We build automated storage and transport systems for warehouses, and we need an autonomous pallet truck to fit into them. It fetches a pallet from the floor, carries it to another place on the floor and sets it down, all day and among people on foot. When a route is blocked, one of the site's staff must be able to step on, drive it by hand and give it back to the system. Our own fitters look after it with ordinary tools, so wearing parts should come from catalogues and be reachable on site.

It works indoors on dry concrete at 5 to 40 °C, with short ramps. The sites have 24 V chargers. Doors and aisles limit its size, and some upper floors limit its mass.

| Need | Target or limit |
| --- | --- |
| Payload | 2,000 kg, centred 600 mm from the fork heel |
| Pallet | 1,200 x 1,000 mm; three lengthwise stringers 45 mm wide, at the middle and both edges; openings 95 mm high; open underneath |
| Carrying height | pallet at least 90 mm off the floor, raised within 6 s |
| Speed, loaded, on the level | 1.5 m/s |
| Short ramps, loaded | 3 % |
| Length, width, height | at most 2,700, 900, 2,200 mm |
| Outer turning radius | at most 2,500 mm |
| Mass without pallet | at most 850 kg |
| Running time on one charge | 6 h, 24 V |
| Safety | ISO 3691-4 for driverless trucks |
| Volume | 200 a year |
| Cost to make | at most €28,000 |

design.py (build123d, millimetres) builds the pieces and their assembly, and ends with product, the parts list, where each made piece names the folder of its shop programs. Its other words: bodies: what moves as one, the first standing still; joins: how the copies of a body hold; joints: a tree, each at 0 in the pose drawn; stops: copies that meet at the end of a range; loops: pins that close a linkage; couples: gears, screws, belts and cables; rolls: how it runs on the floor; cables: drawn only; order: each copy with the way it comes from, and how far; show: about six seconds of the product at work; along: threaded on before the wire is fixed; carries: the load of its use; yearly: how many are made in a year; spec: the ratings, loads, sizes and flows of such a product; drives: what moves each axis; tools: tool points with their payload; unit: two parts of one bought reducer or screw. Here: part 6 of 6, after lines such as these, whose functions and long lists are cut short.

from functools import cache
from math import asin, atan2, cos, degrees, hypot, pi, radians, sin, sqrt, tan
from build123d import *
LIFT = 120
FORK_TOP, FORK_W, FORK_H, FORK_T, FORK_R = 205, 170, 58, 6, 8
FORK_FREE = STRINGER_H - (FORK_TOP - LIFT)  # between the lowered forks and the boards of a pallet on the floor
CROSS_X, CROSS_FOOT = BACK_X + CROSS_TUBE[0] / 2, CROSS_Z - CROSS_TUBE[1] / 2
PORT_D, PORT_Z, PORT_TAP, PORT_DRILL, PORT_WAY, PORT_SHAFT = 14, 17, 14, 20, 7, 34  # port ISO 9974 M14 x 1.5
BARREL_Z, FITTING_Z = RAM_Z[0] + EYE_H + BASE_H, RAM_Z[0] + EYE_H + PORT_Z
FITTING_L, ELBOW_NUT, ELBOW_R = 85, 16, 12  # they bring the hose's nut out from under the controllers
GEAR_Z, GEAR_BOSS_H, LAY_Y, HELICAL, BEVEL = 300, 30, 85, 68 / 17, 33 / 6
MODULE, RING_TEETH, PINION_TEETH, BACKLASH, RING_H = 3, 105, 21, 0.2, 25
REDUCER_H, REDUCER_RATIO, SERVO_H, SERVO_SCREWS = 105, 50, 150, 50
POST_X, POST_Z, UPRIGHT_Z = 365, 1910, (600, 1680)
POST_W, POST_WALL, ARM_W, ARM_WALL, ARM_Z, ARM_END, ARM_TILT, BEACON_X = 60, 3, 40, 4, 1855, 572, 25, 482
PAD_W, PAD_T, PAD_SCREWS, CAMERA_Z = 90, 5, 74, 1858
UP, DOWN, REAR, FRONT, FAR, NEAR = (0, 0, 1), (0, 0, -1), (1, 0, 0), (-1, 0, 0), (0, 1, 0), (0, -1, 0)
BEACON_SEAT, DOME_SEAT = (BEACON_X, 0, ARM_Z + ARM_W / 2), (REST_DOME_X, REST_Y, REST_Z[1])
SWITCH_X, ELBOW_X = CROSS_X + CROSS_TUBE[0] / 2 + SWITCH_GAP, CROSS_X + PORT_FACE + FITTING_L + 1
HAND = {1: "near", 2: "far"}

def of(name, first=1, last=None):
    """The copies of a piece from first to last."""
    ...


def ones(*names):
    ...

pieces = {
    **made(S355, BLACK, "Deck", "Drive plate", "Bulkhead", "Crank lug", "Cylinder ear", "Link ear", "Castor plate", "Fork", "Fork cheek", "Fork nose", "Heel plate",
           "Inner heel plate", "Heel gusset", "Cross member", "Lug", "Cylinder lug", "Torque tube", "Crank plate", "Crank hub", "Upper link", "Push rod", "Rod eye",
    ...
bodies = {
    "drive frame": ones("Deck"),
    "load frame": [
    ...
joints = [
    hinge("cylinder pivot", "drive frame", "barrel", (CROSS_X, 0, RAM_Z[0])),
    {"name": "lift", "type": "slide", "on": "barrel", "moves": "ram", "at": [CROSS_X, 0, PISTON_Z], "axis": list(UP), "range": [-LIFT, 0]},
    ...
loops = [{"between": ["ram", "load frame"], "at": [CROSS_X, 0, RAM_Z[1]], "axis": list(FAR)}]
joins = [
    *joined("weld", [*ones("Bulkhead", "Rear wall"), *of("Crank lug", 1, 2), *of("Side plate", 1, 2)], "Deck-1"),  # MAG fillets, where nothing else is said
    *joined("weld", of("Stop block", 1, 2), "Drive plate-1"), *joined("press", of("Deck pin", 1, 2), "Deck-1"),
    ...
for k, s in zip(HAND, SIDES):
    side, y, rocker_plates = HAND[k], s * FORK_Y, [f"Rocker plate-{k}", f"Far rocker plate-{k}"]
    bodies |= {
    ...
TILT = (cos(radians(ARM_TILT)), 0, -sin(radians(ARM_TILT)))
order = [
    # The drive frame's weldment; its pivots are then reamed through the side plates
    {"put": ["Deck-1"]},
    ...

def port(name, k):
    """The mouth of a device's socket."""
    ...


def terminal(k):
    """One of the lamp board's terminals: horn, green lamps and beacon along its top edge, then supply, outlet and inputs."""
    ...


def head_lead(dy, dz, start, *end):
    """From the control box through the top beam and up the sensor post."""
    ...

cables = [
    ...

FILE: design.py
    head_lead(3, -3, port("Network switch", 2), ((POST_X - 22, 0, CAMERA_Z), FRONT), ((POST_X - POST_W / 2 - PAD_T, 0, CAMERA_Z), FRONT)),
    head_lead(3, 3, port("Network switch", 3), ((POST_X + 26, 3, ARM_Z - 3), REAR), ((ARM_END - 30, 3, ARM_Z), REAR),
              ((ARM_END + PAD_T * TILT[0], 0, ARM_Z + PAD_T * TILT[2]), TILT)),
    head_lead(-3, 3, terminal(2), ((POST_X + 26, -3, ARM_Z - 3), REAR), ((BEACON_X - 16, 0, ARM_Z - 11), REAR), ((BEACON_X, 0, ARM_Z + 5), UP), (BEACON_SEAT, UP)),
]

product = {
    "name": "Driverless low-lift pallet truck",
    "yearly": 200,
    "pieces": pieces,
    "bodies": bodies,
    "joins": joins,
    "joints": joints,
    "stops": [{"joint": "lift", "at": 0, "between": ones("Piston", "Gland")}, {"joint": "lift", "at": -LIFT, "between": ones("Piston", "Cylinder base")},
              {"joint": "lid", "at": 0, "between": ones("Lid rest", "Battery case")}],
    "loops": loops,
    "couples": [
        {"follows": "lay shaft", "drive": "traction", "ratio": BEVEL, "between": ones("Lay shaft", "Wheel shaft"), "unit": True},
        {"follows": "motor rotor", "drive": "lay shaft", "ratio": -HELICAL, "between": ones("Input pinion", "Lay shaft"), "unit": True},
        {"follows": "steering pinion", "drive": "steering", "ratio": -RING_TEETH / PINION_TEETH, "between": ones("Steering pinion", "Ring gear")},
        {"follows": "servo rotor", "drive": "steering pinion", "ratio": REDUCER_RATIO, "between": ones("Reducer sun", "Reducer output"), "unit": True},
        {"follows": "encoder pinion", "drive": "steering", "ratio": -RING_TEETH / PINION_TEETH, "between": ones("Encoder pinion", "Ring gear")},
    ],
    "drives": [
        {"joint": "traction", "by": ones("Motor stator", "Motor rotor"), "rated": 108, "peak": 300, "speed": 747, "brake": True},  # 5.2 N m x 22 x 0.95; 1.5 m/s
        {"joint": "steering", "by": ones("Servo stator", "Servo rotor"), "rated": 250, "peak": 500, "speed": 60, "brake": False},  # 1.27 N m x 250 x 0.8
        {"joint": "lift", "by": ones("Barrel", "Piston rod"), "rated": 27000, "peak": 31000, "speed": 25, "brake": True},
    ],
    "tools": [{"on": "Fork-1", "at": [-600, 0, FORK_TOP], "payload_kg": 2000}],
    "rolls": {"along": [1, 0, 0], "driven_by": "traction",
              "wheels": [["traction", "Drive tread-1"], *[[f"{side} load wheel", f"Load tread-{k}"] for k, side in HAND.items()],
                         *[[f"{side} castor wheel", f"Castor tread-{k}"] for k, side in HAND.items()]]},
    "carries": [{"on": of("Fork", 1, 2), "newtons": 19620}],
    "cables": cables,
    "order": order,
    "show": [
        {"move": {"lift": FORK_FREE - LIFT}, "seconds": 1},
        {"move": {"lift": -LIFT, "pallet": FORK_FREE}, "seconds": 0.2},
        {"move": {"lift": FORK_FREE - LIFT, "pallet": 0}, "seconds": 0.2},
        {"move": {"lift": 0}, "seconds": 1},
        {"light": True, "seconds": 0.3},
        {"move": {"traction": 360}, "seconds": 1.6},
        {"move": {"steering": 80, "tiller": 45}, "seconds": 0.8},
        {"move": {"steering": -80, "tiller": -45}, "seconds": 1},
        {"move": {"steering": 0, "tiller": 0}, "seconds": 0.6},
    ],
    "spec": {"grams": 650000, "size": [None, 812, 1972], "volts": 24, "run_hours": 6,
             "flows": [{"of": "oil", "bar": 160, "in": [ELBOW_X + ELBOW_NUT + ELBOW_R, 0, FITTING_Z + ELBOW_R + 25], "out": [CROSS_X, 0, BARREL_Z + LIFT / 2], "bore": PORT_WAY - 1}]},
}
